# Tracked solar panel cleaning robot

## Who needs it
A rental firm lends cleaning robots to crews who wash roof-top solar panels. The crews change weekly. The robots are carried by hand, flown up by drone, knocked about and put away wet. Today a worker with a pole walks the roof.

## What it must do
- Drive lanes over sloping glass by itself, at 10 m/min or more, and never go over an edge.
- Work on 30° dry and 20° wet, and turn at each lane's end without sliding down.
- Climb 35 mm steps and cross 40 mm gaps between panels.
- Sweep loose grit over at least 450 mm with no roller brush fitted.
- Run four hours per charge at 24 V and 90 W. The battery is changed on the roof without tools.
- Offer an emergency stop within reach whichever brushes are on. Releasing it must start nothing.

## What it must fit
- The firm's roller brushes: up to 8.4 kg, 186 mm across, 24 V, 3 A. Their arms sit 510 mm apart. Each takes two M8 studs, 30 mm apart lengthwise and 15 mm in height, the upper one 93 mm over the glass.
- The drone's bracket: four M5 screws on 156 × 41 mm, lifting the robot with its brush on.

## Limits
- 650 × 600 × 270 mm and 30 kg, without roller brush.
- Either handle may have to take robot and brush alone.
- IP65, full sun, air up to 35 °C.

## Business
- 2,500 a year.
- Mid-priced: repairs and idle days cost the firm more than a somewhat dearer machine.
- The maker is a sheet-metal and machining shop. It cannot repay a tool for a hull-sized moulding, and fitters assemble with hand tools.

**Design reasoning**

## What the slope asks for
The case worked out here is the robot with one 8.4 kg roller; a second one at the tail would pull harder, and none fits there. The bare robot's pieces add up to about 26.7 kg, an estimate still to be weighed. With the roller that is (26.7 + 8.4) × 9.81 = 344 N. On 30° that pulls downhill with 172 N. Merely standing there needs a friction of 0.58, and 0.36 on 20° wet.

## Turning without letting go
Two tracks can turn by skidding. But a skidding track spends its grip sideways and has little left against the slope, so the robot would creep down at every turn. Instead it lowers a suction cup, holds the glass, and drives its tracks against each other to swing round the cup.

A 120 mm cup at 70 kPa holds 70,000 × 0.0113 m² = 790 N. Slope and skid together load it sideways with 320 N, so silicone on glass needs a friction of 0.41. The motors allow 2 × 167 N × 0.166 m = 55 N m. Skidding takes about 0.8 × 298 × 0.31 / 4 = 18 N m, and the off-centre weight 172 × 0.1 = 17 N m. Together that is 35 / 0.332 = 105 N of push a side, with only 149 N pressing each track on the glass, so the treads may slip before the motors reach their limit. That balance is to be worked out; the cup may have to move forward, toward the loaded centre of mass.

## Five road wheels, the first under the idler
With the roller just clear of the strip brush's holder, its axis lies 282 + 6 + 93 = 381 mm ahead of the hull's middle. It moves the centre of mass to 85 mm ahead, 105 mm up. If the front road wheels stood at 113 mm, the robot would tip forward at atan(28/105) = 15°. So the first pair stands at 168 mm, directly under the idler, which gives atan(83/105) = 38°.

The belt is a bought 32 mm T5 timing belt with a rubber tread and a guide rib. The rib runs in a groove in every wheel and keeps the belt on during turns. Wheels and road wheels are slices of toothed aluminium extrusion, so their teeth need no cutting.

## Drives that do not heat a sealed hull
Each side needs 172/2 × 0.0366 m = 3.1 N m. At 50 rpm that is 16 W, and the belt runs at 0.19 m/s. A worm gear would hold the slope by itself, but at half efficiency it turns another 16 W a side into heat inside the hull. A spur and bevel gearmotor at 0.8 loses 4 W. It gives 6.1 N m rated and 10 peak. Since it can run back, it has a spring-applied brake: 0.3 × 60 = 18 N m at the wheel.

The 12 mm shaft runs in two 6001 bearings, 14 mm apart on centres, with the wheel's middle 31 mm beyond the outer one. At 400 N of belt pull the shaft sees 400 × 31 / 170 = 73 N/mm², and the outer bearing 400 × 45 / 14 = 1.3 kN.

## A cup lift that carries no side load
If the lift's carriage guided the cup, 320 N at the glass would put 320 × 0.099 = 32 N m on a small rail. So a 20 mm hollow spindle slides in a polymer bush, 30 mm long, fixed to the hull's floor. The bush takes the side load. Above it the spindle hangs in a sleeve with 1 mm of room all round, so the side load reaches neither rail nor lead screw.

The sleeve also floats 10 mm against a spring. The cup's pad lands after 49 mm and the lift runs on to 54, so glass 5 mm high or low still seats it. The spring pushes back with at most 33 N; the motor and Tr8 × 2 screw give 150 N at 15 mm/s, and the screw locks itself.

The cup retracts into a spun well in the floor. Its roof takes 320 × 0.069 = 22 N m, so it is 2.5 mm thick; I estimate 150 N/mm² there, still to be tested.

## A folded hull
A moulded hull would need the tool that the shop cannot repay. The tub is folded from 2 mm stainless sheet with welded corners, under a 1.2 mm cover, which is painted white outside once its pieces are welded on. Flat rims welded inside the tub's edge press into foam under the cover, which six M4 screws hold. Moulds go only to small pieces: hatch, cap, diffuser, grips and cup.

The handles are fixed bails of 12 mm stainless rod with M12 ends. The robot stands 237 mm high over the grips, so they need not fold. With the roller on, the robot hangs nose-down and may load one leg of a handle alone. Its thread then sees 344 × 48 / 94 = 176 N/mm² outside its collar nut. A 10 mm bail with M10 ends would see 344 × 49 / 53 = 318.

The drone's sockets fit between hatch and cap, behind the loaded centre of mass. Each front socket therefore pulls 344 × 153 / 41 / 2, about 640 N, and each rear one pushes down with about 470 N. A 4 mm doubler under the cover spreads this.

## Outriggers for brushes and edges
Four outriggers, cut from one extrusion, carry the end plates; only the two at the nose have the M8 studs. Each outrigger also holds a downward ultrasonic sensor, blind below 20 mm. On the outrigger's lowest level its face would stand 42 mm over the glass and only 7 over a 35 mm step. The outrigger's floor is therefore raised 20 mm, which leaves 27. A camera looks down through a window in the hull's floor, and a 510 mm strip brush crosses the nose.

## Battery, air and stop
The 24 V, 18 Ah pack drops through the hatch into a flared tray, onto a blind-mating socket, and a leaf latch holds it. The cup's air passes a water trap and filter before the pump. The vacuum sensor is on the cup's side of the filter, so a blocked filter reads as lost grip.

One stop button is in the tail, which takes no roller, and a second is in the left side. Either one cuts the drives and drops the brakes. Only a separate reset button restores them.

## Cables, assembly and service
The long leads lie in saddles along the rims. Only the edge sensors' leads leave hull and cap, inside the outriggers and through glands. A free hose loop follows the cup's stroke.

The tub gets its welded pieces, handles and outriggers first, then hubs, motors and wheels. Each belt is looped on slack, the road wheel frame goes in and is bolted on, and the idler tightens the belt. The cup lift is built and tried on the bench. Boards, battery and cover follow. The trap's plug and filter come out from below with a key. The belt's jack screw is inside, so retensioning means taking the cover off.

## Check against the brief
- **Size:** met, 580 × 545 × 237 mm of 650 × 600 × 270, over stop button, studs and grips.
- **Mass:** met by estimate, 26.7 of 30 kg; to be weighed with ramp and ties.
- **Speed:** met, 11.5 m/min against 10. Keeping lanes by itself is to be tested.
- **Slopes and turns:** torque (3.8 of 6.1 N m in a turn) and tipping (38°) are met on 30°. Grip of tread and cup, above all on wet glass, is to be tested. A single roller must go on the nose: alone at the tail it tips the robot backward at 22°. So the tail has neither M8 studs nor a brush socket, and no roller fits there.
- **Steps:** missed. The lowest hard point under the hull, the trap's plug, clears 35 mm by 8. But the step's edge meets the belt above the first road wheel's middle, which is 25 mm up, so the climb depends on the tread's grip. The tail plates skid briefly on steps over about 32 mm, and a roller hung clear of the glass may strike the step; to be tested. With the roller, 344 × 227 / 310 = 252 N rest on the first pair and only 92 N on the last, too little to push it up. The idler must move forward to make a ramp; how far is to be worked out with the outriggers.
- **Gaps:** a road wheel dips up to 10 mm into a 40 mm gap. With the next pair 55 mm behind, a 30° descent can become 40°, past the 38° for tipping. Whether the first pair must move forward is to be worked out, then tested on steep descents.
- **Edges:** missed so far. With the nose up on a step, or over a gap, the front sensors lose the glass. The controller bridges that by distance and camera, which is to be tested. A safety line to a roof anchor must catch it if sensing or grip fails; its load and its path past the brush are to be worked out.
- **Sweeping width:** met, 510 mm for 450.
- **Four hours:** 432 Wh / 90 W = 4.8 h; to be tested. A 15 Ah pack would give 360 / 90 = 4.0 h, with no reserve. The 18 Ah pack has denser cells in the same case, since a bigger one would not pass the hatch. I put it at 2.8 kg, and the cells' fit is to be checked. In full sun, 35 °C and almost no wind I estimate 55 to 60 °C in the pack under bare steel, so the cover is white. How much that gains is still to be worked out, and the controller may have to park early; if so, the pack needs a path for its heat.
- **Battery change:** met, by hand; the pack's 165 × 89 mm pass a 178 × 102 mm opening.
- **Stop:** reach is met; the circuit is to be tested. With no roller at the tail, the stop and main switch there stay free too.
- **Roller brushes:** met at the nose for studs (30 × 15 mm, the upper 93 mm up), spacing (510 mm) and current (3 A on a 5 A fuse). The tail is missed and takes none. If the arms reach no further there than at the nose, a 186 mm roller would also overlap the stop button by 3.5 mm. The firm is still to be asked whether one at the nose will do; if not, rear road wheels and stop button must move.
- **Drone lift:** the pattern is met (four M5 on 156 × 41 mm), the strength is missed. I estimate local yielding at the end of the cover's nose seam at under half the load. The first cover must be proof-loaded before anything flies. The doubler must be tied to the tub's walls, past that seam; the ties are still to be worked out.
- **One handle:** not shown. At rest it is 176 N/mm² against about 210 even if one leg takes it all, but a jerk of a fifth uses that up. Jerk and thread notch are to be worked out, and the nose-down pull is to be tested.
- **IP65:** to be tested, as are knocks and wet storage.
- **Volume and tooling:** tooling is met with no large mould; the hatch's is the widest, at 210 mm. Hours for ten robots a working day, and a press for the bearings, are to be worked out.
- **Price:** not costed; parts, tools and repairs are to be added up.

The model that follows doesn't have the idler's ramp, the safety line or the doubler's ties yet. I won't release it without them.

design.py (build123d, millimetres) builds the pieces and their assembly, and ends with product, the parts list, where each made piece names the folder of its shop programs. Its other words: bodies: what moves as one, the first standing still; joins: how the copies of a body hold; joints: a tree, each at 0 in the pose drawn; after: joints that move first; stops: copies that meet at the end of a range; couples: gears, screws, belts and cables; rolls: how it runs on the floor; springs: their two ends; cables: drawn only; order: each copy with the way it comes from, and how far; show: about six seconds of the product at work; along: threaded on before the wire is fixed; bends: pressed aside as the other moves; limbs: a latch, tab or flap that bends as part of its piece; yearly: how many are made in a year; spec: the ratings, loads, sizes and flows of such a product; drives: what moves each axis; tools: tool points with their payload. Part 1 of 4:

FILE: design.py
"""Tracked solar panel cleaning robot with a suction pivot. The glass is z = 0, the nose points to -y."""
import math

from build123d import *


SIDES = (1, -1)  # right, left
CLEAR = {3: 3.4, 4: 4.5, 5: 5.5, 6: 6.6, 8: 8.4}  # clearance holes by thread
CLINCH = {4: (5.4, 7.9, 2), 6: (8.7, 11, 4)}  # self-clinching nuts: shank, body, height
RIVET_NUT_D = 6  # closed-end rivet nut M4
STANDOFF_D, STANDOFF_H = 4.2, 8  # self-clinching standoff M3 x 8
TAPPING_D, TAPPING_CORE = 2.2, 1.7  # thread-forming screws
PRESS = 0.02  # how much a seat is under the ring that is pressed in
SEAM_GAP = 0.2  # between folded walls at a corner

# Hull
HULL_W, HULL_L = 240, 564
FLOOR, SEAM, TOP, SEAM_W = 46, 160, 200, 0.6
TUB_T, COVER_T, RIM_T = 2, 1.2, 1.5
FOAM_T, FOAM_SEAT, TAPE_W = 6, 4, 8  # the seals of cover and hatch, free and squeezed
WALL_X, END_Y = HULL_W / 2, HULL_L / 2
IN_X, IN_Y, IN_Z = WALL_X - TUB_T, END_Y - TUB_T, FLOOR + TUB_T
NOSE_L, NOSE_DROP = 48, 16
RIM_Z0, RIM_LAP, RIM_TOP = 132, 150, TOP - COVER_T - FOAM_SEAT  # lap strip behind the seam
RIM_NOSE, RIM_GAP, RIM_TAB = RIM_TOP - NOSE_DROP + 1, 0.1, 20  # its top at the nose, the gap at its butts, and how far a tab reaches past a hole
SADDLE_Y, SADDLE_Z = (-115, -25, 65), 180.5  # wire saddles on it
COVER_SCREW_Y, COVER_SCREW_Z = (-145, 0, 145), 170
LIFTING_SPOTS = [(s * 78, y) for s in SIDES for y in (27, 68)]  # M5 sockets for the drone's bracket
LIFTING_D = 7.1
DOUBLER_T, DOUBLER_X, DOUBLER_LEG, DOUBLER_ENDS, DOUBLER_WAIST = 4, 109, 17, (-80, 150), (40, 30, 66)  # under the sockets, inside the seal; half width and edges of its waist
TIE_Y, TIE_Z, TIE_H = -145, 128, 7  # a screw in each side holds a cable tie mount
OUTLET_Y, OUTLET_Z, OUTLET_THREAD = 246, 145, 16  # brush socket, front right
RECESS_W, RECESS_H, RECESS_DEPTH, RECESS_T, RECESS_Z = 172, 64, 14, 1.5, 110  # switch recess in the tail; the stop button stands 9.5 proud of it, for a palm
STOP_AT, MAIN_AT, CHARGE_AT, VENT_AT, EXHAUST_AT = (0, 0), (-46, 0), (-68, -17), (66, 4), (47, -19)  # on its floor
SIDE_STOP_Y, RESET_Y, BUTTON_Z, BUTTON_TAB_Z = -232, -264, 144, 128  # the second stop and the reset, in the left side over the front outrigger, where no roller covers them
PANEL_HOLE, SMALL_PANEL_HOLE = 22.3, 12.2  # IEC 60947-5-1 mounting hole, and that for M12

# Hatch
HATCH_W, HATCH_L, HATCH_H, HATCH_Y, HATCH_WALL, DRAFT = 210, 130, 15, -86, 2.5, 2
CROWN_W, CROWN_L, CROWN_H = 184, 108, 9
LIP_W, LIP_OUT, LIP_Z0, LIP_Z1, LIP_BEAD = 114, 8, 6, 14, (2, 0.8)
OPENING_W, OPENING_L, GASKET_W, RIB_T = 178, 102, 9, 2.1
HINGE_BACK, HINGE_UP, HINGE_W, HINGE_T, LUG_T, LUG_R, LUG_BORE, HATCH_OPEN = 71, 7, 48, 2, 4, 4.5, 4.2, 170  # open, it lies on its crown
SHOULDER_L, LUG_X, LUG_DRAFT = LUG_T + 1, HINGE_W / 2 + 0.5, 0.6
CATCH_W, CATCH_T, CATCH_Z, CATCH_Y, CATCH_HEEL, CATCH_NOSE, CATCH_SET = 42, 0.3, 9, -43.5, 8, 1.5, 1
CATCH_HOLD, CATCH_LEAD, CATCH_TOE = 60, (15, 6), (35, 7)  # its faces' angles from the upright, and the heights of the two that lead in
CATCH_SPOTS = [(k * CATCH_W / 3, CATCH_Y) for k in (1, 0, -1)]

# Blue cap
CAP_D, CAP_Y, CAP_EDGE, CAP_H, CAP_WALL, CAP_SEAT, CAP_GASKET_T = 124, 177, 5, 12, 2.5, 1.4, 2
EYE_X, EYE_Y, EYE_W, EYE_L = 24, 3, 31, 70
PUPIL_X, PUPIL_Y, PUPIL_L, PUPIL_W = 33, 5, 42, 22
LASH_X, LASH_Y, LASH_L, LASH_W, LASH_H, LASH_ANGLE = 50, 17.5, 20, 2.2, 1, 62  # the rib from each pupil to the rim
CAP_BOSSES, CAP_PIN, DIFFUSER_D, DIFFUSER_T = [(0, 49), (43, -24), (-43, -24)], 6, 110, 1.5
CAP_LEADS = [(0, 0), (0, -34)]  # antenna and lamp leads

# Handles
HANDLE_Y, HANDLE_Z, HANDLE_SPAN, HANDLE_LEG, HANDLE_LEAN = 21, 151, 134, 79, 62
ROD_D, ROD_BEND, ROD_OUT, ROD_IN, ROD_HOLE = 12, 18, 17, 19, 12.4
GRIP_ROWS = [(0, -19, 16, 12), (18, -17.5, 15.5, 12), (36, -15, 14, 11.5), (50, -16.5, 12.5, 11), (60, -17.5, 11, 11)]  # along, low, high, half width
GRIP_BACK, GRIP_STEP, GRIP_COLLAR = 5, 0.7, (4, 1.2)  # where the raised back begins and how high it is; length and height of the end collars

# Outriggers; the section runs inward from the hull's end (u) and up from its floor (v)
ARM_L, ARM_H, ARM_WALL, END_T = 132.5, 74, 2.5, 2.5
ARM_FLOOR = 20  # it holds the edge sensor's blind zone above the highest step
ARM_LAND = -59  # the hollow face that clears the wheel
ARM_INNER = [(-69, ARM_H, 1.5), (ARM_LAND, 56, 30), (ARM_LAND, 24, 30), (-72, 0, 0.8)]
ARM_PORTS, ARM_TAP, PORT_MOUTH = [(-10, 65), (-55, 65), (-11, 23)], 14, 60
ARM_STUDS, ARM_GLAND = [(-45, 32), (-15, 47)], (-32, 44)
SENSOR_U, SENSOR_AT, SENSOR_HOLE, SENSOR_COLLAR = -32, 105, 18.5, 4  # M18 sensor
CLEANER_SCREWS, CLEANER_V, CLEANER_WALL = (25, 67), 43, 5  # along the outrigger and up it
DRAIN_AT, DRAIN_D = 40, 5

# Strip brush
STRIP_L, STRIP_Z, HOLDER_H, HOLDER_T, STRIP_BACK, STRIP_GRIP, STRIP_PLAY = 510, 45, 25, 6, 3.4, 8, 0.3
STRIP_SCREW_X, STRIP_SCREW_Z, STRIP_SINK = 53, 61, 9.1
STRIP_PINS = [(s * 240, STRIP_GRIP / 2) for s in SIDES]  # spring pins through holder and brush
BRUSH_D = 186  # the largest roller brush, which lies on the glass ahead of the holder

# Tracks: T5 timing belt, DIN 7721. Its back is 1 thick under a tread of 2, which stretches 12 percent round the road wheels
PITCH, PITCH_LINE, TOOTH_H, TOOTH_W, GROOVE_H, GROOVE_W = 5, 0.42, 1.2, 2.65, 1.95, 3.32
BELT_X, BELT_W, BELT_T, BELT_TEETH = 166, 32, 3, 196
BELT_RIB, RIB_GROOVE = (6, 4), (6.6, 4.5)  # width and height of the K6 guide rib and of its groove in every wheel
WHEEL_TEETH, WHEEL_W, WHEEL_Y, WHEEL_Z, SPOKES, WHEEL_RIM_D, WHEEL_HUB_D = 46, 35, 168, 93, 5, 50, 24
FLANGE_D, FLANGE_T, FLANGE_PCD, FLANGE_TAP = 78, 2, 56.5, 9
ROLLER_TEETH, ROLLER_W, ROLLER_BORE, ROLLER_Y = 28, 33.8, 19, (-WHEEL_Y, -113, -22, 83, 142)  # with the heaviest brush it tips at 38 degrees over the first pair
ROLLERS = len(ROLLER_Y)
WHEEL_R, ROLLER_R = (n * PITCH / math.tau - PITCH_LINE for n in (WHEEL_TEETH, ROLLER_TEETH))
ROLLER_Z = BELT_T + ROLLER_R
PLATE_T, PLATE_GAP, PLATE_TOP, PLATE_NOTCH, PLATE_LOBE, PLATE_BROW = 3, 40, 51, 26, 11, -116
PLATE_NOSE = 40  # the top of the arm that reaches under the idler
PLATE_IN, PLATE_OUT = BELT_X - PLATE_GAP / 2, BELT_X + PLATE_GAP / 2  # the faces toward the belt
BEAM_Y, BEAM_HULL_Z, BEAM_TIE_Z, BEAM_CAP_T, BEAM_CAP_W = (-85, 115), (94, 62), 42, 2, 24
BEAM_L, SPACER_D, SPACER_L = PLATE_GAP - BEAM_CAP_T, 18, PLATE_IN - PLATE_T - WALL_X
SPACER_SPIGOT, SPACER_NOSE = (10, 2.8), (8.3, 1)  # pressed into the inner plate, and piloted in the hull's holes

# Wheel hubs, measured outward from the hull's side; 6001 bearings, 15 x 24 lip seal, 65 x 2 O-ring, DIN 472 ring, DIN 6885 keys
HUB_D, HUB_T, HUB_NECK_D, HUB_L, HUB_PILOT_D, HUB_PILOT_L, HUB_PCD = 72, 10, 38, 25, 36, 6, 52
HUB_RING, HUB_RING_SEAT = (65, 2), 1.55  # it rings the screws and the idler's slots
HUB_BEARING, HUB_BEARING_AT, HUB_SEAL, HUB_CLIP = (12, 28, 8, 17.1), (-3, 11), (15, 24, 5), (29.4, 1.3)
HUB_SEAT = HUB_BEARING_AT[1] + HUB_BEARING[2]
HUB_BORE = HUB_BEARING[1] + 0.01  # H7: the outer rings stand still and slide in by hand, between shoulder and circlip
WHEEL_AT = BELT_X - WHEEL_W / 2 - WALL_X
SHAFT_D, SHAFT_COLLAR, SHAFT_END, SHAFT_IN, SHAFT_TAP, CENTRE_D = 12, 16, WHEEL_AT + WHEEL_W - 0.5, -40, 14, 3
KEY_W, KEY_L, KEY_DEPTH, KEYWAY_TO, WHEEL_KEY_AT, MOTOR_KEY_AT = 4, 20, 2.5, 7.8, 45, -25
ROLLER_BEARING, AXLE_D, AXLE_TAP, AXLE_BUSH = (8, 22, 7, 12.5), 7.98, 12, 3  # 608, with 0.2 of end float
ROLLER_SEAT = ROLLER_BEARING[1] - 0.015  # N7
TENSION, TENSION_T, TENSION_LUG, JACK_IN, JACK_STOP, STOP_T = 2, 5, 39, 16, 49, 3  # slot travel each way, jack screw
MOTOR_IN, MOTOR_UP, MOTOR_D, MOTOR_END, BRAKE_L = 26, 25, 50, 122, 25  # the motor's axis from the wall and over the shaft, and its end from the shaft

# Suction pivot
CUP_Y, CUP_D, CUP_Z, STROKE, OVERTRAVEL = 15, 120, 46, 55, 1  # the pad lands at 49 and the lift goes on to 54, the middle of the float
CUP_PAD, CUP_AIRWAYS, AIRWAY_W, AIRWAY_H = 3, 6, 3, 1.5  # the pad that comes down on the glass, this far behind the lip
DISC_D, DISC_Z, DISC_T, DISC_HUB_D, DISC_H = 80, 52, 6, 32, 14
DISC_BORE, DISC_SLOT_W, DISC_SLOT_Z, DISC_SINK = 12, 17, 10, (18, 4)  # the slot across its hub takes the spindle's flats, and the counterbore the screw's head
CUP_THREAD, CUP_PITCH, CUP_SCREW_L, CUP_TAP, CUP_CORE = 8, 1.25, 16, 19, 6.8
CUP_RING, CUP_RING_SEAT = (12, 1.5), (15.6, 1.2)  # O-ring under the spindle's shoulder
WELL_D, WELL_RIM_D, WELL_ROOF, WELL_T, WELL_R = 128, 156, 69, 2.5, 5  # its roof takes the moment of the cup's side load
FRAME_T, FRAME_W, FRAME_FRONT, FRAME_BACK, FRAME_TOP = 4, 112, -30, 47, 175
FRAME_Z = WELL_ROOF + WELL_T
GUIDE_Z, GUIDE_PILOT_D, GUIDE_PCD, GUIDE_BUSH, GUIDE_WIPER = FRAME_Z + FRAME_T, 32, 46, (20, 23, 30), (20, 28, 4)
GUIDE_D, GUIDE_NECK_D, GUIDE_LIP_D, GUIDE_LIP_H, GUIDE_PLAY, WELL_PLAY, GUIDE_SINK = 56, 27, 21, 2, 0.2, 1, 9.2  # play of its pilot in the frame and in the well
CARRIER_Z, CARRIER_H, CARRIER_R, CARRIER_BORE, CARRIER_LIP, RETAINER_PCD, RETAINER_T = 138, 26, 27, 42, (36, 2), 48, 2
CARRIER_TOP = CARRIER_Z + CARRIER_H
FLOAT, SIDE_FLOAT = 10, 1  # the swivel sleeve's travel against its spring, and its room on every side: only the bush guides the spindle
SWIVEL_BEARING, SWIVEL_AT = (15, 28, 7, 19.2), 161  # 6902
SNAP_WALL, SNAP_T, SNAP_GAP = 2.15, 1.14, 8  # the ring under it has no lugs: 2.6 clear of the spindle in its DIN 472 groove, and 1.8 when closed
SLEEVE_Z, SLEEVE_D, SLEEVE_FLANGE, SLEEVE_SPIGOT, SLEEVE_SKIRT, SLEEVE_ROOF = CARRIER_Z + CARRIER_LIP[1], 32, 2, 35.5, 28.4, (25, 2)
SPRING_D, SPRING_WIRE, SPRING_COILS, SPRING_FREE = 40, 2, 2, 38  # 1.3 N/mm: 20 N at rest, 33 N at the float's end
SPRING_Z = SLEEVE_Z + SLEEVE_FLANGE
SPINDLE_D, SPINDLE_L, SPINDLE_BORE, AIR_THREAD, AIR_PITCH, AIR_TAP = 20, 121, 8, 9.73, 0.907, 10.5  # G1/8 at its top
SPINDLE_FOOT, SPINDLE_STEP = DISC_SINK[1] + 0.5, 46  # over the disc's underside: its lower end, and where the bore widens
SPINDLE_PLAY = 0.12  # in the polymer bush, which closes in frost
SPINDLE_FLATS, FLATS_TOP = DISC_SLOT_W - 0.06, DISC_H + 0.3
RAIL_X, RAIL_Z, RAIL_L, RAIL_H, RAIL_PITCH, SLIDER_H, SLIDER_Z = -47, 80, 95, 8, 25, 13, 153  # MGN12 rail with an MGN12C carriage
RAIL_HOLES = [RAIL_Z + 10 + k * RAIL_PITCH for k in range(4)]
SLIDER_HOLES = [(a * 10, b * 7.5) for a in SIDES for b in SIDES]
CARRIER_BACK, CARRIER_EAR, CARRIER_TAP = FRAME_BACK - SLIDER_H, 13, 9
SCREW_X, SCREW_Y, SCREW_LEAD, NUT_D, NUT_SEAT, NUT_PCD = 40, 17, 2, 10.2, 10.7, 16  # Tr8 x 2; the nut is lined up before its screws are tightened
SCREW_BEARING, SCREW_FLANGE = (6, 15, 5, 9.2), 1.2  # F696
SCREW_SHIM = (15.1, 21, 0.3)  # DIN 988, under the lower bearing's flange: it keeps the inner ring off the well
SCREW_Z = GUIDE_Z + SCREW_SHIM[2] + SCREW_FLANGE  # the screw's lower shoulder
SCREW_SEAT = SCREW_BEARING[1] - PRESS / 2  # N7; the flange takes the thrust
HEAD_Z, HEAD_W, HEAD_SCREWS = 172, 38, [(SCREW_X - 9, 154), (SCREW_X + 9, 154)]
GEAR_MODULE, GEAR_TEETH, GEAR_BACKLASH, GEAR_Z, GEAR_HUB_D, GEAR_HUB_H, GEAR_W = 1, 36, 0.1, 177.5, 16, 8, 6
GEAR_TOP = GEAR_Z + GEAR_HUB_H + GEAR_W
LIFT_MOTOR_Y, LIFT_MOTOR_PCD = SCREW_Y - GEAR_MODULE * GEAR_TEETH, 26
SWITCH_Z = (CARRIER_TOP - 1, CARRIER_Z - STROKE + 2)  # each trips 2 before its stop; the encoder counts the rest

# Battery, air, camera and boards
PACK_W, PACK_L, PACK_H, PACK_CHAMFER, PACK_PLAY, DOCK_PLAY = 165, 83, 120, 4, 0.5, 1.5  # the tray's walls hold the pack before its socket feels it
TRAY_H, TRAY_T, TRAY_Y, TRAY_POST, FLARE_H, FLARE_ANGLE = 60, 2, HATCH_Y, 25, 16, 30
TRAY_W, TRAY_L = (size + 2 * (PACK_PLAY + TRAY_T) for size in (PACK_W, PACK_L))
PACK_LUG_W, PACK_LUG_OUT, PACK_LUG_Z = 12, 5.5, 112  # the lug on the pack's back, and the height of its top
LATCH_W, LATCH_T, LATCH_Z, LATCH_KNEE, LATCH_TAB, LATCH_PLAY, LATCH_OPEN = 30, 0.5, 46, 132, [(2.5, 4.5), (6, 6)], 0.5, 4  # heights over the tray's underside; lean and rise of the thumb tab's bend and tip
LATCH_SPOTS = [(s * 8, LATCH_Z) for s in SIDES]
TRAY_SPOTS, TRAY_Z = [(a * 70, b * 30) for a in SIDES for b in SIDES], IN_Z + TRAY_POST
DOCK_Y, DOCK_W, DOCK_L, DOCK_SCREWS = -12, 28, 14, 20
PUMP_AT, PUMP_FEET, MOUNT_H = (14, 158), [(a * 21, b * 16 + 14) for a in SIDES for b in SIDES], 10
MANIFOLD_AT, MANIFOLD_FEET, VALVE_Y, AIR_Z = (-53, 165), [(19, -32), (19, 32)], (-8, 12), 68
TRAP_AT, TRAP_W, TRAP_H, TRAP_BORE, TRAP_ROOF = (84, 96), 50, 43, 34.5, 27  # water trap, on the floor under the right motor
TRAP_THREAD, TRAP_PITCH, TRAP_TAP, TRAP_RING, TRAP_RING_SEAT = 36, 1.5, 15, (36, 2), (41, 1.55)
TRAP_SCREWS, TRAP_SCREW_TAP = [(a * 19.5, b * 19.5) for a in SIDES for b in SIDES], 13
TRAP_INLET, TRAP_OUTLET, TRAP_SENSOR, TRAP_DUCT = (-8, 21), (0, 35), (8, 23), 4  # y and z of the ports in its inner face; the outlet's cross hole
FILTER_D, FILTER_L, FITTING_L, VACUUM_SENSOR_L = 20, 16, 15, 20
PLUG_D, PLUG_T, PLUG_L, PLUG_COLLAR, PLUG_RELIEF, PLUG_BOWL, PLUG_KEY, DRAIN_VALVE = 44, 5, 12, 1.3, (33.7, 2.5), (28, 5), 8, (4, 6, 4)
DRAIN_SEAT = DRAIN_VALVE[1] - 0.1
PILLAR_H, DECK_T = 75, 2
DECK_Y, DECK_W, DECK_L, DECK_SPOTS = 177, 128, 164, [(56, -43), (26, 63), (-38, -69), (-26, 63)]  # no screw lies under a pin of the boards
DECK_RELIEF = (20, 12)  # a window under each XT60
DECK_Z = IN_Z + PILLAR_H
BOARD_W, BOARD_T, BOARD_EDGE, POWER_L, POWER_Y, CONTROL_L, CONTROL_Y = 124, 1.6, 4.5, 100, 145, 62, 228
CAMERA_Y, CAMERA_HOLE, WINDOW_W, WINDOW_T, WINDOW_SEAT, CAMERA_SCREW_X = -218, 54, 88, 3, 2, 12
CAMERA_SPOTS = [(a * 34, b * 34) for a in SIDES for b in SIDES]
WASHER_T, WINDOW_GASKET_T, WINDOW_SPACER_D, LAMP_H = 0.8, 3, 8, 10
SHELF_Z, SHELF_W, SHELF_L = IN_Z + WINDOW_SEAT + WINDOW_T + WASHER_T + PILLAR_H, 112, 88
COMPUTER_W, COMPUTER_L = 100, 64
POWER_SOCKETS = {"battery": (44, -34), "main switch": (8, -34), "stop": (-50, -36), "side buttons": (-50, -27.5), "charge": (52, -23), "right track": (55, 6.5), "left track": (-55, -1.5), "lift": (17, -14),
                 "pump": (-11, 10.5), "valve 1": (-46, 44), "valve 2": (-36, 44), "right brush": (55, 24), "computer": (-20, 32), "link": (27, 43)}
CONTROL_SOCKETS = {"right encoder": (54, -16.5), "lift encoder": (54, -5), "right front": (54, 6), "right rear": (54, 16.5), "left encoder": (-54, -16.5), "vacuum": (-54, -5), "left front": (-54, 6),
                   "left rear": (-54, 16.5), "computer": (-41, -11), "camera lamp": (-42, 0), "upper switch": (-18, -24), "lower switch": (-29, -24), "status lamp": (-42, 11), "pack": (-40, 23), "link": (27, -23)}


def shifted(spots, x, y):
    return [(x + a, y + b) for a, b in spots]


def circle_of(count, pcd, start=0):
    return [(pcd / 2 * math.cos(a), pcd / 2 * math.sin(a)) for a in (math.radians(start + 360 * k / count) for k in range(count))]


def corners_of(width, length):
    """The four screw holes of a board."""
    return [(a * (width / 2 - BOARD_EDGE), b * (length / 2 - BOARD_EDGE)) for a in SIDES for b in SIDES]


def board_holes(length):
    """The corners, and the middle of each long edge, where the plugs are pushed in."""
    return corners_of(BOARD_W, length) + [(0, b * (length / 2 - BOARD_EDGE)) for b in SIDES]


HUB_SCREWS, FLANGE_SCREWS, GUIDE_SCREWS = circle_of(4, HUB_PCD, 45), circle_of(3, FLANGE_PCD, 90), circle_of(4, GUIDE_PCD, 45)
RETAINER_SCREWS, NUT_SCREWS, FRAME_SCREWS = circle_of(3, RETAINER_PCD, 30), shifted(circle_of(2, NUT_PCD), SCREW_X, SCREW_Y), circle_of(2, GUIDE_PCD)
LIFT_MOTOR_SCREWS = shifted(circle_of(4, LIFT_MOTOR_PCD, 45), SCREW_X, LIFT_MOTOR_Y)
BOARD_SPOTS = shifted(board_holes(POWER_L), 0, POWER_Y) + shifted(board_holes(CONTROL_L), 0, CONTROL_Y)
FLOOR_STUDS = [*shifted(DECK_SPOTS, 0, DECK_Y), *shifted(CAMERA_SPOTS, 0, CAMERA_Y), *shifted(TRAY_SPOTS, 0, TRAY_Y), *shifted(PUMP_FEET, *PUMP_AT), *shifted(MANIFOLD_FEET, *MANIFOLD_AT)]
HANDLE_SPOTS = [(HANDLE_Y + s * HANDLE_SPAN / 2, HANDLE_Z) for s in SIDES]


def belt_run(idler_y):
    """The belt's pitch line, anticlockwise seen from the right: for each wheel y, z, pitch radius, the angles at which the belt meets and leaves it, and the length up to it. Then the whole length."""
    wheels = [(WHEEL_Y, WHEEL_Z, WHEEL_R), (idler_y, WHEEL_Z, WHEEL_R), *((y, ROLLER_Z, ROLLER_R) for y in ROLLER_Y)]
    leave, spans = [], []
    for (y0, z0, r0), (y1, z1, r1) in zip(wheels, wheels[1:] + wheels[:1]):
        apart = math.hypot(y1 - y0, z1 - z0)
        leave.append(math.atan2(z1 - z0, y1 - y0) - math.acos((r0 - r1) / apart))
        spans.append(math.sqrt(apart**2 - (r0 - r1) ** 2))
    run, length = [], 0
    for k, (y, z, r) in enumerate(wheels):
        wrap = (leave[k] - leave[k - 1] + 1e-9) % math.tau
        run.append((y, z, r + PITCH_LINE, leave[k - 1], leave[k - 1] + wrap, length))
        length += wrap * (r + PITCH_LINE) + spans[k]
    return run, length


IDLER_Y = -WHEEL_Y
for _ in range(20):  # the tensioner sets the idler where the belt is taut
    IDLER_Y += (belt_run(IDLER_Y)[1] - BELT_TEETH * PITCH) / 2
BELT_RUN = belt_run(IDLER_Y)[0]
MESH = [math.degrees(meet + (-length % PITCH) / r) for _, _, r, meet, _, length in BELT_RUN]  # where each wheel has a groove


# ---------------------------------------------------------------- features that many pieces share
def outline(points, plane=Plane.XY):
    """A closed sketch through (x, y) or (x, y, corner radius)."""
    with BuildSketch(plane) as sketch:
        Polygon(*[p[:2] for p in points], align=None)
        for x, y, radius in (p for p in points if len(p) > 2):
            fillet(sketch.vertices().sort_by_distance((x, y, 0))[0], radius)
    return sketch.sketch


def strip(points, thickness, plane, radius=None):
    """The section of bent sheet along its middle line; the inside radius is one thickness unless given."""
    with BuildSketch(plane) as sketch:
        with BuildLine():
            FilletPolyline(*points, radius=(radius or thickness) + thickness / 2)
        trace(line_width=thickness)
    return sketch.sketch


def drill(plane, spots, diameter, depth):
    """Holes from a plane into the piece."""
    with BuildSketch(plane) as sketch:
        with Locations(*spots):
            Circle(diameter / 2)
    extrude(sketch.sketch, amount=-depth, mode=Mode.SUBTRACT)


def block(x0, x1, y0, y1, z0, z1, radius=0, taper=0, mode=Mode.ADD):
    """A rectangle extruded from z0 to z1, with round corners and draft."""
    with BuildSketch(Plane.XY.offset(z0)) as sketch:
        with Locations(((x0 + x1) / 2, (y0 + y1) / 2)):
            RectangleRounded(abs(x1 - x0), abs(y1 - y0), radius) if radius else Rectangle(abs(x1 - x0), abs(y1 - y0))
    return extrude(sketch.sketch, amount=z1 - z0, taper=taper, mode=mode)


def barrel(diameter, start, end, spot=(0, 0), plane=Plane.XY, mode=Mode.ADD):
    """A cylinder square to a plane."""
    with BuildSketch(plane.offset(start)) as sketch:
        with Locations(spot):
            Circle(diameter / 2)
    extrude(sketch.sketch, amount=end - start, mode=mode)


def hexagon(across_flats, start, end, mode=Mode.ADD):
    with BuildSketch(Plane.XY.offset(start)) as sketch:
        RegularPolygon(across_flats / 2, 6, major_radius=False)
    extrude(sketch.sketch, amount=end - start, mode=mode)


def turned(points):
    """Revolves (diameter, z) or (diameter, z, chamfer) about z."""
    with BuildSketch(Plane.XZ) as sketch:
        Polygon(*[(p[0] / 2, p[1]) for p in points], align=None)
        for d, z, size in (p for p in points if len(p) > 2):
            chamfer(sketch.vertices().sort_by_distance((d / 2, z, 0))[0], size)
    revolve(sketch.sketch, Axis.Z)


def pan(width, length, z0, z1, t, flare=(0, 0)):
    """A floor with four walls folded up; the end walls stand between the side walls. flare: how far a rim leans out and rises above z1."""
    x, y, (out, up) = width / 2, length / 2, flare
    knee = z1 - 2 * t if up else z1
    for half, plane, run in ((x - t / 2, Plane.XZ, y - 2 * t), (y - t / 2, Plane.YZ, x - 2 * t)):
        wall = [(half, z0 + t / 2), (half, z1), *([(half + out, z1 + up)] if up else [])]
        extrude(strip([(-a, z) for a, z in wall[::-1]] + wall, t, plane), amount=run, both=True)
    for s in SIDES:
        block(s * (x - t), s * x, -y, y, z0 + 2 * t, knee)
        block(t + SEAM_GAP - x, x - t - SEAM_GAP, s * (y - t), s * y, z0 + 2 * t, knee)


def tooth_form(width, height, flank):
    """A belt's tooth or a wheel's groove: width is at x = 0, and it narrows toward -x."""
    slope = math.tan(math.radians(flank))
    return [(0.4, -width / 2 - 0.4 * slope), (0.4, width / 2 + 0.4 * slope), (-height, width / 2 - height * slope), (-height, height * slope - width / 2)]


def grooves(teeth, radius):
    """The T5 grooves of a wheel, one of them on +x."""
    with BuildSketch() as sketch:
        with PolarLocations(radius, teeth):
            Polygon(*tooth_form(GROOVE_W, GROOVE_H, 25), align=None)
    return sketch.sketch


def rib_groove(radius, width):
    """The groove for the belt's guide rib, round the middle of a wheel."""
    with BuildSketch(Plane.XZ) as sketch:
        with Locations((radius - RIB_GROOVE[1], width / 2)):
            Rectangle(RIB_GROOVE[1] + 1, RIB_GROOVE[0], align=(Align.MIN, Align.CENTER))
    revolve(sketch.sketch, Axis.Z, mode=Mode.SUBTRACT)


def keyseat(z):
    with BuildSketch(Plane.YZ.offset(SHAFT_D / 2 - KEY_DEPTH)) as sketch:
        with Locations((0, z)):
            SlotOverall(KEY_L, KEY_W, rotation=90)
    extrude(sketch.sketch, amount=KEY_W, mode=Mode.SUBTRACT)


def keyway():
    """The hub's side of a DIN 6885 key, on +x."""
    with BuildSketch() as sketch:
        Rectangle(KEYWAY_TO, KEY_W, align=(Align.MIN, Align.CENTER))
    return sketch.sketch


def dome(radius, z_edge, z_top, z0, lean=0):
    """The half section of a shallow spherical cap on a drafted rim."""
    ball = (radius**2 + (z_top - z_edge) ** 2) / (2 * (z_top - z_edge))
    with BuildSketch(Plane.XZ) as sketch:
        with BuildLine():
            Polyline((0, z_top), (0, z0), (radius + lean, z0), (radius, z_edge))
            RadiusArc((0, z_top), (radius, z_edge), ball)
        make_face()
    return sketch.sketch


# ---------------------------------------------------------------- hull
def make_tub():
    """The corners are TIG welded with filler, from the bend reliefs to the edge, and ground."""
    with BuildPart() as tub:
        pan(HULL_W, HULL_L, FLOOR, SEAM - SEAM_W / 2, TUB_T)
        sides = Plane.YZ.offset(WALL_X)
        with BuildSketch(sides):
            with Locations((WHEEL_Y, WHEEL_Z)):
                Circle(HUB_PILOT_D / 2 + 0.1)
                with Locations(*HUB_SCREWS):
                    Circle(CLEAR[5] / 2)
            with Locations((IDLER_Y, WHEEL_Z)):
                SlotCenterToCenter(2 * TENSION, HUB_PILOT_D + 0.2)
                with Locations(*HUB_SCREWS):
                    SlotCenterToCenter(2 * TENSION, CLEAR[5])
        extrude(amount=-HULL_W, mode=Mode.SUBTRACT)
        drill(sides, [(y, z) for y in BEAM_Y for z in BEAM_HULL_Z], CLINCH[6][0], HULL_W)
        drill(sides, [(e * (END_Y + u), FLOOR + v) for e in SIDES for u, v in ARM_PORTS], CLEAR[4], HULL_W)
        drill(sides, [(e * (END_Y + ARM_GLAND[0]), FLOOR + ARM_GLAND[1]) for e in SIDES], SMALL_PANEL_HOLE, HULL_W)
        drill(sides, HANDLE_SPOTS, ROD_HOLE, HULL_W)
        drill(sides, [(TIE_Y, TIE_Z)], CLEAR[4], HULL_W)
        drill(Plane.YZ.offset(WALL_X), [(-OUTLET_Y, OUTLET_Z)], OUTLET_THREAD + 0.2, TUB_T)
        drill(Plane.YZ.offset(-IN_X), [(SIDE_STOP_Y, BUTTON_Z)], PANEL_HOLE, TUB_T)
        drill(Plane.YZ.offset(-IN_X), [(RESET_Y, BUTTON_Z)], SMALL_PANEL_HOLE, TUB_T)
        drill(Plane.XZ.offset(END_Y), [(s * STRIP_SCREW_X, STRIP_SCREW_Z) for s in SIDES], CLINCH[4][0], TUB_T)
        with BuildSketch(Plane.XZ.offset(-END_Y)):
            with Locations((0, RECESS_Z)):
                RectangleRounded(RECESS_W - 10, RECESS_H - 10, 5)
        extrude(amount=TUB_T, mode=Mode.SUBTRACT)
        floor = Plane.XY.offset(IN_Z)
        drill(floor, [(0, CUP_Y)], WELL_D + 2 * (WELL_R + WELL_T), TUB_T)
        drill(floor, [(0, CAMERA_Y)], CAMERA_HOLE, TUB_T)
        drill(floor, [TRAP_AT], PLUG_D + 1, TUB_T)
        drill(floor, shifted(TRAP_SCREWS, *TRAP_AT), CLEAR[4], TUB_T)
        drill(floor, FLOOR_STUDS, 4, TUB_T)
    return tub.part


def make_rim(side):
    """A side of the lap strip that the cover slides over. It is flat and runs right into the tub's sharp corners. Its top edge presses the cover's seal;
    its tabs double the wall at handle, socket and buttons"""
    end, face = IN_Y - RIM_GAP, Plane.YZ.offset(side * IN_X)
    tabs = [(-OUTLET_Y, RIM_TAB)] * (side > 0) + [(HANDLE_Y, HANDLE_SPAN / 2 + RIM_TAB)]
    low = [p for at, half in tabs for p in ((at - half - 6, RIM_LAP), (at - half, RIM_Z0), (at + half, RIM_Z0), (at + half + 6, RIM_LAP))]
    front = [(-end, RIM_LAP)] if side > 0 else [(-end, BUTTON_TAB_Z), (SIDE_STOP_Y + RIM_TAB, BUTTON_TAB_Z), (SIDE_STOP_Y + RIM_TAB + 6, RIM_LAP)]
    edge = [*front, *low, (end, RIM_LAP), (end, RIM_TOP), (NOSE_L - END_Y, RIM_TOP), (RIM_T - IN_Y, RIM_NOSE), (-end, RIM_NOSE)]
    with BuildPart() as rim:
        extrude(outline(edge, face), amount=RIM_T, dir=(-side, 0, 0))
        drill(face, [(y, COVER_SCREW_Z) for y in COVER_SCREW_Y], RIVET_NUT_D + 0.1, side * RIM_T)
        drill(face, HANDLE_SPOTS, ROD_HOLE + 0.6, side * RIM_T)
        if side > 0:
            drill(face, [(-OUTLET_Y, OUTLET_Z)], OUTLET_THREAD + 1, RIM_T)
        else:
            drill(face, [(SIDE_STOP_Y, BUTTON_Z)], PANEL_HOLE + 0.7, -RIM_T)
            drill(face, [(RESET_Y, BUTTON_Z)], SMALL_PANEL_HOLE + 0.8, -RIM_T)
    return rim.part


def make_end_rim(top):
    """The lap strip across nose or tail, butted between those of the sides; y = 0 is its face on the tub"""
    half = IN_X - RIM_T - RIM_GAP
    with BuildPart() as rim:
        block(-half, half, 0, RIM_T, RIM_LAP, top)
    return rim.part


def make_cover():
    """Top, nose, front and tail are one run of bends; the sides fold down beside them and the seams are welded."""
    t, low, crease = COVER_T, SEAM + SEAM_W / 2, NOSE_L - END_Y
    slope = math.atan2(NOSE_DROP, NOSE_L)
    knee = (crease + t / 2 * math.tan(slope / 2), TOP - t / 2)
    brow = (t / 2 - END_Y, knee[1] - (knee[0] + END_Y - t / 2) * math.tan(slope))
    run = [(brow[0], low), brow, knee, (END_Y - t / 2, TOP - t / 2), (END_Y - t / 2, low)]
    shoulder = crease + 2 * t * math.tan(slope / 2)  # where the flat top begins
    with BuildPart() as cover:
        extrude(strip(run, t, Plane.YZ), amount=WALL_X - t - SEAM_GAP, both=True)
        for s in SIDES:
            block(s * (WALL_X - 2 * t), s * WALL_X, shoulder - 5, END_Y, TOP - 2 * t, TOP, mode=Mode.SUBTRACT)  # bend relief
        arch = [(t / 2 - WALL_X, low), (t / 2 - WALL_X, TOP - t / 2), (WALL_X - t / 2, TOP - t / 2), (WALL_X - t / 2, low)]
        extrude(strip(arch, t, Plane.XZ.offset(-shoulder)), amount=END_Y - 2 * t - shoulder, dir=(0, 1, 0))
        cheek = [(-END_Y, low), (END_Y, low), (END_Y, TOP - 2 * t), (crease - 2 * t / math.tan(slope), TOP - 2 * t), (-END_Y, TOP - NOSE_DROP)]
        for s in SIDES:
            extrude(outline(cheek, Plane.YZ.offset(s * WALL_X)), amount=t, dir=(-s, 0, 0))
        block(-OPENING_W / 2, OPENING_W / 2, HATCH_Y - OPENING_L / 2, HATCH_Y + OPENING_L / 2, TOP - t, TOP, 6, mode=Mode.SUBTRACT)
        top = Plane.XY.offset(TOP)
        drill(top, LIFTING_SPOTS, LIFTING_D, t)
        drill(top, shifted(CAP_BOSSES, 0, CAP_Y), 2.7, t)
        drill(top, shifted(CAP_LEADS, 0, CAP_Y), 10, t)
        drill(Plane.YZ.offset(WALL_X), [(y, COVER_SCREW_Z) for y in COVER_SCREW_Y], CLEAR[4], HULL_W)
    return cover.part


def make_lifting_doubler():
    """Lies under the cover and spreads the drone's pull along both folds; z = 0 is its top."""
    (front, rear), (waist, waist_front, waist_rear), inner = DOUBLER_ENDS, DOUBLER_WAIST, DOUBLER_X - DOUBLER_LEG
    half = [(waist, waist_front, 20), (inner, HATCH_Y + OPENING_L / 2 + 5, 20), (inner, front, 6), (DOUBLER_X, front, 6), (DOUBLER_X, rear, 6), (inner, rear, 6), (waist, waist_rear, 20)]
    with BuildPart() as doubler:
        extrude(outline(half + [(-x, y, radius) for x, y, radius in half[::-1]]), amount=DOUBLER_T, dir=(0, 0, -1))
        drill(Plane.XY, LIFTING_SPOTS, LIFTING_D, DOUBLER_T)
    return doubler.part


def make_switch_recess():
    with BuildPart() as recess:
        pan(RECESS_W, RECESS_H, 0, RECESS_DEPTH, RECESS_T)
        floor = Plane.XY.offset(RECESS_T)
        drill(floor, [STOP_AT, MAIN_AT], PANEL_HOLE, RECESS_T)
        drill(floor, [CHARGE_AT, VENT_AT, EXHAUST_AT], SMALL_PANEL_HOLE, RECESS_T)
    return recess.part


def make_cup_well():
    """The pocket in the floor that the cup retracts into; z = 0 is the underside of its rim"""
    r, high = (WELL_D + WELL_T) / 2, WELL_ROOF - IN_Z + WELL_T / 2
    with BuildPart() as well:
        revolve(strip([((GUIDE_PILOT_D + WELL_PLAY) / 2, high), (r, high), (r, WELL_T / 2), (WELL_RIM_D / 2, WELL_T / 2)], WELL_T, Plane.XZ, WELL_R), Axis.Z)
        drill(Plane.XY.offset(high + WELL_T / 2), GUIDE_SCREWS, 4 + WELL_PLAY, WELL_T)
    return well.part


def hatch_form(wall):
    """The hatch's outside (wall 0) or the room inside it."""
    w, l, high = HATCH_W / 2 - wall, HATCH_L / 2 - wall, HATCH_H - wall
    ball = (CROWN_L**2 / 4 + CROWN_H**2) / (2 * CROWN_H)
    with BuildPart() as crown:
        block(wall - CROWN_W / 2, CROWN_W / 2 - wall, -l + 5, l - 5, high - 1, high + CROWN_H + 1, taper=2 * DRAFT)
        barrel(2 * (ball - wall), -w, w, (0, HATCH_H + CROWN_H - ball), Plane.YZ, Mode.INTERSECT)
    with BuildPart() as form:
        block(-w, w, -l, l, 0, high, 6 - wall, DRAFT)
        fillet(form.edges().group_by(Axis.Z)[-1], 3.5 - wall)
        add(crown.part)
    return form.part


def make_hatch(drilled=True):
    front, rib_w, rib_l = -HATCH_L / 2, (OPENING_W + GASKET_W) / 2 + 1, (OPENING_L + GASKET_W) / 2 + 1
    lug = [(-front - 2, 0), (HINGE_BACK - 3, 0), (HINGE_BACK + LUG_R, HINGE_UP - 3.2, 3), (HINGE_BACK + LUG_R - 0.1, HINGE_UP + LUG_R, 3), (-front - 2, HINGE_UP + LUG_R)]
    with BuildPart() as rib:  # presses the gasket
        for s, mode in zip(SIDES, (Mode.ADD, Mode.SUBTRACT)):
            w, l = rib_w + s * RIB_T / 2, rib_l + s * RIB_T / 2
            block(-w, w, -l, l, FOAM_SEAT, HATCH_H - 1, 6 + s * RIB_T / 2, -0.6 * s, mode)
    with BuildPart() as lip:
        block(-LIP_W / 2, LIP_W / 2, front - LIP_OUT, front + 2.9, LIP_Z0, LIP_Z1, taper=DRAFT)
        fillet(lip.edges().filter_by(Axis.X).group_by(Axis.Z)[-1].sort_by(Axis.Y)[0], 2)
        block(2 - LIP_W / 2, LIP_W / 2 - 2, front - LIP_OUT + 2, front, LIP_Z0, LIP_Z1 - 2, taper=DRAFT, mode=Mode.SUBTRACT)
        block(0.2 - LIP_W / 2, LIP_W / 2 - 0.2, front - 0.05, front + 2, 0, LIP_Z0, taper=-1)
        block(1 - LIP_W / 2, LIP_W / 2 - 1, front - LIP_OUT / 2, front - LIP_OUT / 2 + LIP_BEAD[0], LIP_Z1, LIP_Z1 + LIP_BEAD[1], taper=20)  # the ridge along it
    with BuildPart() as lugs:  # hinge lugs
        for s in SIDES:
            block(s * LUG_X, s * (LUG_X + LUG_T), -front - 5, HINGE_BACK + 2 * LUG_R, 0, HATCH_H, taper=LUG_DRAFT)
        extrude(outline(lug, Plane.YZ), amount=HATCH_W / 2, both=True, mode=Mode.INTERSECT)
    with BuildPart() as hatch:
        add(hatch_form(0))
        add(lip.part)
        add(lugs.part)
        add(hatch_form(HATCH_WALL), mode=Mode.SUBTRACT)
        add(rib.part)
        with BuildSketch(Plane.XY.offset(CATCH_Z)):  # bosses and heel rib for the catch
            with Locations(*CATCH_SPOTS):
                Circle(2.5)
        extrude(amount=7.8, taper=-1)
        block(-CATCH_W / 2, CATCH_W / 2, CATCH_Y + CATCH_HEEL - 0.6, CATCH_Y + CATCH_HEEL + 0.6, CATCH_Z, CATCH_Z + 9.5, taper=-1)
        drill(Plane.XY.offset(CATCH_Z), CATCH_SPOTS, TAPPING_CORE, -6.8)
        if drilled:
            drill(Plane.YZ.offset(HATCH_W / 2), [(HINGE_BACK, HINGE_UP)], LUG_BORE, HATCH_W)
    return hatch.part


def make_hatch_gasket():
    """Self-adhesive soft sponge, 12 kPa, squeezed a third by the hatch's rib; it lifts the catch with 21 N"""
    with BuildPart() as gasket:
        with BuildSketch():
            RectangleRounded(OPENING_W + 2 + 2 * GASKET_W, OPENING_L + 2 + 2 * GASKET_W, 8)
            RectangleRounded(OPENING_W + 2, OPENING_L + 2, 3, mode=Mode.SUBTRACT)
        extrude(amount=FOAM_T)
    return gasket.part


def make_hinge_bracket():
    """x = 0 is the face toward the hatch's lug"""
    t = HINGE_T
    with BuildPart() as bracket:
        extrude(strip([(-16, t / 2), (-t / 2, t / 2), (-t / 2, HINGE_UP + 3.8)], t, Plane.XZ), amount=4.5, both=True)
        drill(Plane.YZ, [(0, HINGE_UP)], 3.2, t)
    return bracket.part


def make_catch_spring():
    """Its nose lies almost under its root and holds under the edge of the cover's opening with 29 N or more. From oiled to dry it shuts with 25 to 80 N at the lip
    and opens with 35 to 65. Slots set it"""
    hold, high, leg = math.radians(CATCH_HOLD), CATCH_Z - CATCH_T / 2, 2 - OPENING_L / 2
    edge = -OPENING_L / 2 + CATCH_T / 2 / math.cos(hold)
    run = [(CATCH_Y + CATCH_HEEL + 2, high), (leg, high), *((y, (y - edge) / math.tan(hold) - COVER_T) for y in (leg, edge - CATCH_NOSE))]
    for angle, drop in (CATCH_LEAD, CATCH_TOE):
        run.append((run[-1][0] + drop * math.tan(math.radians(angle)), run[-1][1] - drop))
    with BuildPart() as spring:
        extrude(strip(run, CATCH_T, Plane.YZ, 4 * CATCH_T), amount=CATCH_W / 2, both=True)
        with BuildSketch(Plane.XY.offset(CATCH_Z)):
            with Locations(*CATCH_SPOTS):
                SlotCenterToCenter(2 * CATCH_SET, TAPPING_D + 0.2, rotation=90)
        extrude(amount=-CATCH_T, mode=Mode.SUBTRACT)
    return spring.part


def cap_form(wall, z0):
    """The cap's outside (wall 0) or the room inside it, with the two raised pupils."""
    with BuildPart() as form:
        revolve(dome(CAP_D / 2 - 0.8 - wall, CAP_EDGE - wall * 0.8, CAP_H - wall, z0, 0.8), Axis.Z)
        for s in SIDES:
            with BuildSketch(Plane.XY.offset(1.5)) as half:
                with Locations((s * PUPIL_X, PUPIL_Y)):
                    Ellipse(24 - wall, 13 - wall)
                    Rectangle(60, 20, align=(Align.CENTER, Align.MAX), mode=Mode.SUBTRACT)
            revolve(half.sketch, Axis((0, PUPIL_Y, 1.5), (1, 0, 0)), 180)
    return form.part


def cap_windows():
    """The eyes and whiskers, through which the status lamp shines."""
    with BuildSketch() as sketch:
        for s in SIDES:
            with Locations((s * EYE_X, EYE_Y)):
                Ellipse(EYE_W / 2, EYE_L / 2)
            with Locations((s * PUPIL_X, PUPIL_Y)):
                Ellipse(PUPIL_L / 2, PUPIL_W / 2, mode=Mode.SUBTRACT)
            with BuildLine(mode=Mode.PRIVATE) as whisker:
                ThreePointArc((s * 4, -28), (s * 9, -40), (s * 17, -50))
            SlotArc(whisker.edge(), 2.5)
    return sketch.sketch


def make_cap():
    with BuildPart() as lashes:
        for s in SIDES:
            with BuildSketch(Plane.XY.offset(CAP_EDGE - LASH_H)):
                with Locations((s * LASH_X, LASH_Y)):
                    SlotOverall(LASH_L, LASH_W, rotation=s * LASH_ANGLE)
            extrude(amount=CAP_H - CAP_EDGE, taper=DRAFT)
        revolve(dome(CAP_D / 2 - 0.8, CAP_EDGE + LASH_H, CAP_H + LASH_H, 0), Axis.Z, mode=Mode.INTERSECT)
    with BuildPart() as cap:
        add(cap_form(0, CAP_SEAT))
        add(lashes.part)
        add(cap_form(CAP_WALL, 0), mode=Mode.SUBTRACT)
        extrude(cap_windows(), amount=2 * CAP_H, mode=Mode.SUBTRACT)
        with BuildSketch():
            with Locations(*CAP_BOSSES):
                Circle(2.5)
        extrude(amount=CAP_EDGE + 1.5, taper=-1)
        drill(Plane.XY, CAP_BOSSES, TAPPING_CORE, -CAP_PIN)
    return cap.part


def make_diffuser():
    """A white dish bonded under the cap's windows."""
    radius, rise = CAP_D / 2 - 0.8 - CAP_WALL, CAP_H - CAP_EDGE - 0.2 * CAP_WALL
    ball = (radius**2 + rise**2) / (2 * rise)
    top = CAP_H - CAP_WALL
    edge = top - ball + math.sqrt(ball**2 - DIFFUSER_D**2 / 4)
    with BuildPart() as diffuser:
        revolve(dome(DIFFUSER_D / 2, edge, top, edge - DIFFUSER_T, 0.1), Axis.Z)
        revolve(dome(DIFFUSER_D / 2 - 1, edge - DIFFUSER_T, top - DIFFUSER_T, 0), Axis.Z, mode=Mode.SUBTRACT)
        drill(Plane.XY.offset(CAP_H), CAP_BOSSES, 5.8, CAP_H)
    return diffuser.part


def make_cap_gasket():
    """Sponge, squeezed 30 percent when the cap's bosses seat on the cover"""
    with BuildPart() as gasket:
        with BuildSketch():
            Circle(CAP_D / 2)
            Circle(CAP_D / 2 - 6, mode=Mode.SUBTRACT)
        extrude(amount=CAP_GASKET_T)
    return gasket.part


HANDLE_TOP = (ROD_OUT + HANDLE_LEG * math.cos(math.radians(HANDLE_LEAN)), HANDLE_LEG * math.sin(math.radians(HANDLE_LEAN)))
GRIP_PLANE = Plane((HANDLE_TOP[0], 0, HANDLE_TOP[1]), x_dir=(0, -1, 0), z_dir=(-math.sin(math.radians(HANDLE_LEAN)), 0, math.cos(math.radians(HANDLE_LEAN))))


def make_handle_bail():
    """Cold-drawn rod; x = 0 is the hull's side, and both ends are threaded M12. Robot and brush on one leg alone give 176 MPa at its thread."""
    y, (x, z) = HANDLE_SPAN / 2, HANDLE_TOP
    with BuildPart() as bail:
        with BuildLine() as path:
            FilletPolyline((-ROD_IN, -y, 0), (ROD_OUT, -y, 0), (x, -y, z), (x, y, z), (ROD_OUT, y, 0), (-ROD_IN, y, 0), radius=ROD_BEND)
        with BuildSketch(Plane.YZ.offset(-ROD_IN)):
            with Locations((-y, 0)):
                Circle(ROD_D / 2)
        sweep(path=path.line)
    return bail.part


def grip_loft(proud):
    rows = [(-x, *rest) for x, *rest in GRIP_ROWS[:0:-1]] + GRIP_ROWS
    with BuildPart() as form:
        for x, low, high, half in rows:
            with BuildSketch(Plane.YZ.offset(x)):
                with Locations(((low + high) / 2, 0)):
                    Ellipse((high - low) / 2 + proud, half + proud)
        loft()
    return form.part

def grip_form():
    (end, low, high, half), (collar, rise) = GRIP_ROWS[-1], GRIP_COLLAR
    body, raised = grip_loft(0), grip_loft(GRIP_STEP)
    with BuildPart() as back:
        add(raised)
        block(1 - end, end - 1, GRIP_BACK, 2 * high, -2 * half, 2 * half, mode=Mode.INTERSECT)
    with BuildPart() as form:
        add(body)
        add(back.part)
        for s in SIDES:
            with BuildSketch(Plane.YZ.offset(s * end)):
                with Locations(((low + high) / 2, 0)):
                    Ellipse((high - low) / 2 + rise, half + rise)
            extrude(amount=-s * collar)
    return form.part


def make_grip():
    """Moulded over the bail, with a raised, crowned back, two finger hollows and a collar at each end."""
    bail = GRIP_PLANE.to_local_coords(make_handle_bail())
    with BuildPart() as grip:
        add(grip_form())
        add(bail, mode=Mode.SUBTRACT)
    return grip.part


# ---------------------------------------------------------------- outriggers and strip brush
def outrigger_section():
    t, step, rebate = ARM_WALL, -5, 30
    (top_u, _, _), (_, upper, bend), (_, lower, _), (foot_u, _, _) = ARM_INNER
    skirt = foot_u + (ARM_LAND - foot_u) * ARM_FLOOR / lower + 1.2 * t
    outside = [(0, ARM_H, 2), *ARM_INNER, (foot_u + 1.2 * t, 0, 0.8), (skirt, ARM_FLOOR, 1), (step, ARM_FLOOR, 2), (step, rebate, 1), (0, rebate, 1)]
    inside = [(-t, ARM_H - t, 1), (top_u + 4.2, ARM_H - t, 0.8), (ARM_LAND + t, upper + 0.6, bend + t), (ARM_LAND + t, ARM_FLOOR + 3, 1), (step - t, ARM_FLOOR + 3, 1), (step - t, rebate + t, 2), (-t, rebate + t, 1)]
    shell, room = outline(outside), outline(inside)
    with BuildSketch() as sketch:
        add(shell)
        add(room, mode=Mode.SUBTRACT)
        with Locations((ARM_LAND + 1, CLEANER_V)):  # a land for the track cleaner's screws
            Rectangle(CLEANER_WALL - 1, 8, align=(Align.MIN, Align.CENTER))
        for u, v in ARM_PORTS:  # screw ports, each on a web to the nearest wall and open to the hollow, so that the die needs no pin for it
            with Locations(Location((u, v), -90 if v > rebate else 90)):
                Circle(4.4)
                Circle(1.65, mode=Mode.SUBTRACT)
                Polygon((0, 0), *((5, s * 5 * math.tan(math.radians(PORT_MOUTH / 2))) for s in (-1, 1)), align=None, mode=Mode.SUBTRACT)
            with Locations((u, v + 5.5) if v > rebate else (u + 3.7, v + 1)):
                Rectangle(*((5, 5) if v > rebate else (2.6, 4)))
    return sketch.sketch


def make_outrigger(hand=1):
    """z runs outward from the hull; the other hand is its mirror image."""
    section = outrigger_section()
    with BuildPart() as arm:
        extrude(section, amount=ARM_L, dir=(0, 0, 1))
        drill(Plane.XY, ARM_PORTS, 4, -ARM_TAP)
        drill(Plane.XY.offset(ARM_L), ARM_PORTS, 4, ARM_TAP)
        drill(Plane.XZ.offset(-ARM_FLOOR), [(SENSOR_U, SENSOR_AT)], SENSOR_HOLE, 3)
        drill(Plane.XZ.offset(-ARM_FLOOR), [(SENSOR_U, DRAIN_AT)], DRAIN_D, 3)
        drill(Plane.YZ.offset(ARM_LAND), [(CLEANER_V, z) for z in CLEANER_SCREWS], 3, -CLEANER_WALL)
        if hand < 0:
            mirror(about=Plane.XY, mode=Mode.REPLACE)
    return arm.part


def make_end_plate(studs=True):
    """Those at the tail have no studs: a roller there would tip the robot backward."""
    with BuildPart() as plate:
        extrude(outline([(0, 0, 2), (0, ARM_H, 2), *ARM_INNER[:-1], (ARM_INNER[-1][0], 0, 1.5)]), amount=END_T, dir=(0, 0, 1))
        drill(Plane.XY.offset(END_T), ARM_PORTS, CLEAR[4], END_T)
        if studs:
            drill(Plane.XY.offset(END_T), ARM_STUDS, 7.95, END_T)
    return plate.part


def holder_section():
    """A dovetail that the brush's back slides along with play; two pins hold it."""
    lip, deep = (HOLDER_T - STRIP_BACK - STRIP_PLAY) / 2, STRIP_GRIP + STRIP_PLAY
    return outline([(0, 0), (0, HOLDER_H, 0.5), (-HOLDER_T, HOLDER_H, 2), (-HOLDER_T, 0), (lip + 0.4 - HOLDER_T, 0), (lip - HOLDER_T, deep), (-lip, deep), (-lip - 0.4, 0)], Plane.YZ)


def make_strip_holder():
    with BuildPart() as holder:
        extrude(holder_section(), amount=STRIP_L / 2, both=True)
        with Locations(Plane.XZ.offset(HOLDER_T)):
            with Locations(*[(s * STRIP_SCREW_X, STRIP_SCREW_Z - STRIP_Z) for s in SIDES]):
                CounterSinkHole(CLEAR[4] / 2, STRIP_SINK / 2, counter_sink_angle=90)
        drill(Plane.XZ.offset(HOLDER_T), STRIP_PINS, 2, HOLDER_T)
    return holder.part


# ---------------------------------------------------------------- tracks
def wheel_section(bore):
    teeth = grooves(WHEEL_TEETH, WHEEL_R)
    with BuildSketch() as windows:
        Circle(WHEEL_RIM_D / 2)
        Circle(WHEEL_HUB_D / 2, mode=Mode.SUBTRACT)
        with PolarLocations(WHEEL_RIM_D / 4, SPOKES):
            Rectangle(WHEEL_RIM_D / 2 + 2, 4.5, mode=Mode.SUBTRACT)
        fillet(windows.vertices(), 2)
    with BuildSketch() as sketch:
        Circle(WHEEL_R)
        add(teeth, mode=Mode.SUBTRACT)
        add(windows.sketch, mode=Mode.SUBTRACT)
        Circle(bore / 2, mode=Mode.SUBTRACT)
    return sketch.sketch


def make_wheel():
    with BuildPart() as wheel:
        extrude(wheel_section(SHAFT_D), amount=WHEEL_W)
        chamfer([e for e in wheel.edges().filter_by(GeomType.CIRCLE) if abs(e.radius - SHAFT_D / 2) < 0.01], 0.5)
        extrude(keyway(), amount=WHEEL_W, mode=Mode.SUBTRACT)
        rib_groove(WHEEL_R, WHEEL_W)
        drill(Plane.XY, FLANGE_SCREWS, 3, -FLANGE_TAP)
        drill(Plane.XY.offset(WHEEL_W), FLANGE_SCREWS, 3, FLANGE_TAP)
    return wheel.part


def make_flange_ring():
    with BuildPart() as ring:
        with BuildSketch():
            Circle(FLANGE_D / 2)
            Circle(WHEEL_RIM_D / 2 - 1.5, mode=Mode.SUBTRACT)
        extrude(amount=FLANGE_T)
        drill(Plane.XY.offset(FLANGE_T), FLANGE_SCREWS, CLEAR[3], FLANGE_T)
    return ring.part


def make_hub_housing():
    seat, clip, (groove, wide) = HUB_BORE, HUB_BEARING_AT[0], HUB_CLIP
    with BuildPart() as housing:
        turned([(seat, -HUB_PILOT_L, 0.5), (HUB_PILOT_D - 0.04, -HUB_PILOT_L, 0.8), (HUB_PILOT_D - 0.04, 0), (HUB_RING[0], 0), (HUB_RING[0], HUB_RING_SEAT),
                (HUB_D, HUB_RING_SEAT, 0.3), (HUB_D, HUB_T, 1.5), (HUB_NECK_D, HUB_T), (HUB_NECK_D, HUB_L, 1),
                (HUB_SEAL[1], HUB_L, 0.5), (HUB_SEAL[1], HUB_SEAT), (seat, HUB_SEAT), (seat, clip), (groove, clip), (groove, clip - wide), (seat, clip - wide)])
        drill(Plane.XY.offset(HUB_T), HUB_SCREWS, CLEAR[5], HUB_T)
    return housing.part


def make_wheel_shaft(driven):
    """Bearing seats k5 on both sides of a collar; wheel and gearmotor slide on"""
    seat, slip, (inner, outer), width = SHAFT_D + 0.006, SHAFT_D - 0.02, HUB_BEARING_AT, HUB_BEARING[2]
    tail = [(0, SHAFT_IN + CENTRE_D / 2), (CENTRE_D, SHAFT_IN), (slip, SHAFT_IN, 0.8), (slip, inner - 1), (seat, inner)] if driven else [(0, inner - 1), (seat, inner - 1, 0.8)]
    with BuildPart() as shaft:
        turned([*tail, (seat, inner + width), (SHAFT_COLLAR, inner + width, 0.3), (SHAFT_COLLAR, outer, 0.3), (seat, outer), (seat, HUB_SEAT),
                (slip, HUB_SEAT + 1), (slip, SHAFT_END, 0.8), (5, SHAFT_END), (5, SHAFT_END - SHAFT_TAP), (0, SHAFT_END - SHAFT_TAP)])
        keyseat(WHEEL_KEY_AT)
        if driven:
            keyseat(MOTOR_KEY_AT)
    return shaft.part


def make_seal_sleeve():
    """The lip seal runs on it, and it spaces the wheel from the bearing; retaining compound seals it to the shaft"""
    with BuildPart() as sleeve:
        turned([(SHAFT_D, 0), (HUB_SEAL[0], 0, 0.3), (HUB_SEAL[0], WHEEL_AT - HUB_SEAT, 0.5), (SHAFT_D, WHEEL_AT - HUB_SEAT, 0.3)])
    return sleeve.part


def make_tension_plate():
    """Lies inside the wall (z = 0) behind the idler's hub, whose screws draw it tight; +x is toward the tail"""
    t = TENSION_T
    with BuildPart() as plate:
        extrude(strip([(-28, t / 2), (TENSION_LUG - t / 2, t / 2), (TENSION_LUG - t / 2, JACK_IN + 10)], t, Plane.XZ), amount=28, both=True)
        drill(Plane.XY.offset(t), [(0, 0)], HUB_PILOT_D + 0.2, t)
        drill(Plane.XY.offset(t), HUB_SCREWS, 5, t)
        drill(Plane.YZ.offset(TENSION_LUG), [(0, JACK_IN)], 5, t)
    return plate.part


def make_tension_stop():
    """The angle that the jack screw pushes against"""
    t = STOP_T
    with BuildPart() as stop:
        extrude(strip([(t / 2, JACK_IN + 6), (t / 2, t / 2), (24, t / 2)], t, Plane.XZ), amount=15, both=True)
    return stop.part


def roller_section(bore):
    teeth = grooves(ROLLER_TEETH, ROLLER_R)
    with BuildSketch() as sketch:
        Circle(ROLLER_R)
        add(teeth, mode=Mode.SUBTRACT)
        Circle(bore / 2, mode=Mode.SUBTRACT)
    return sketch.sketch
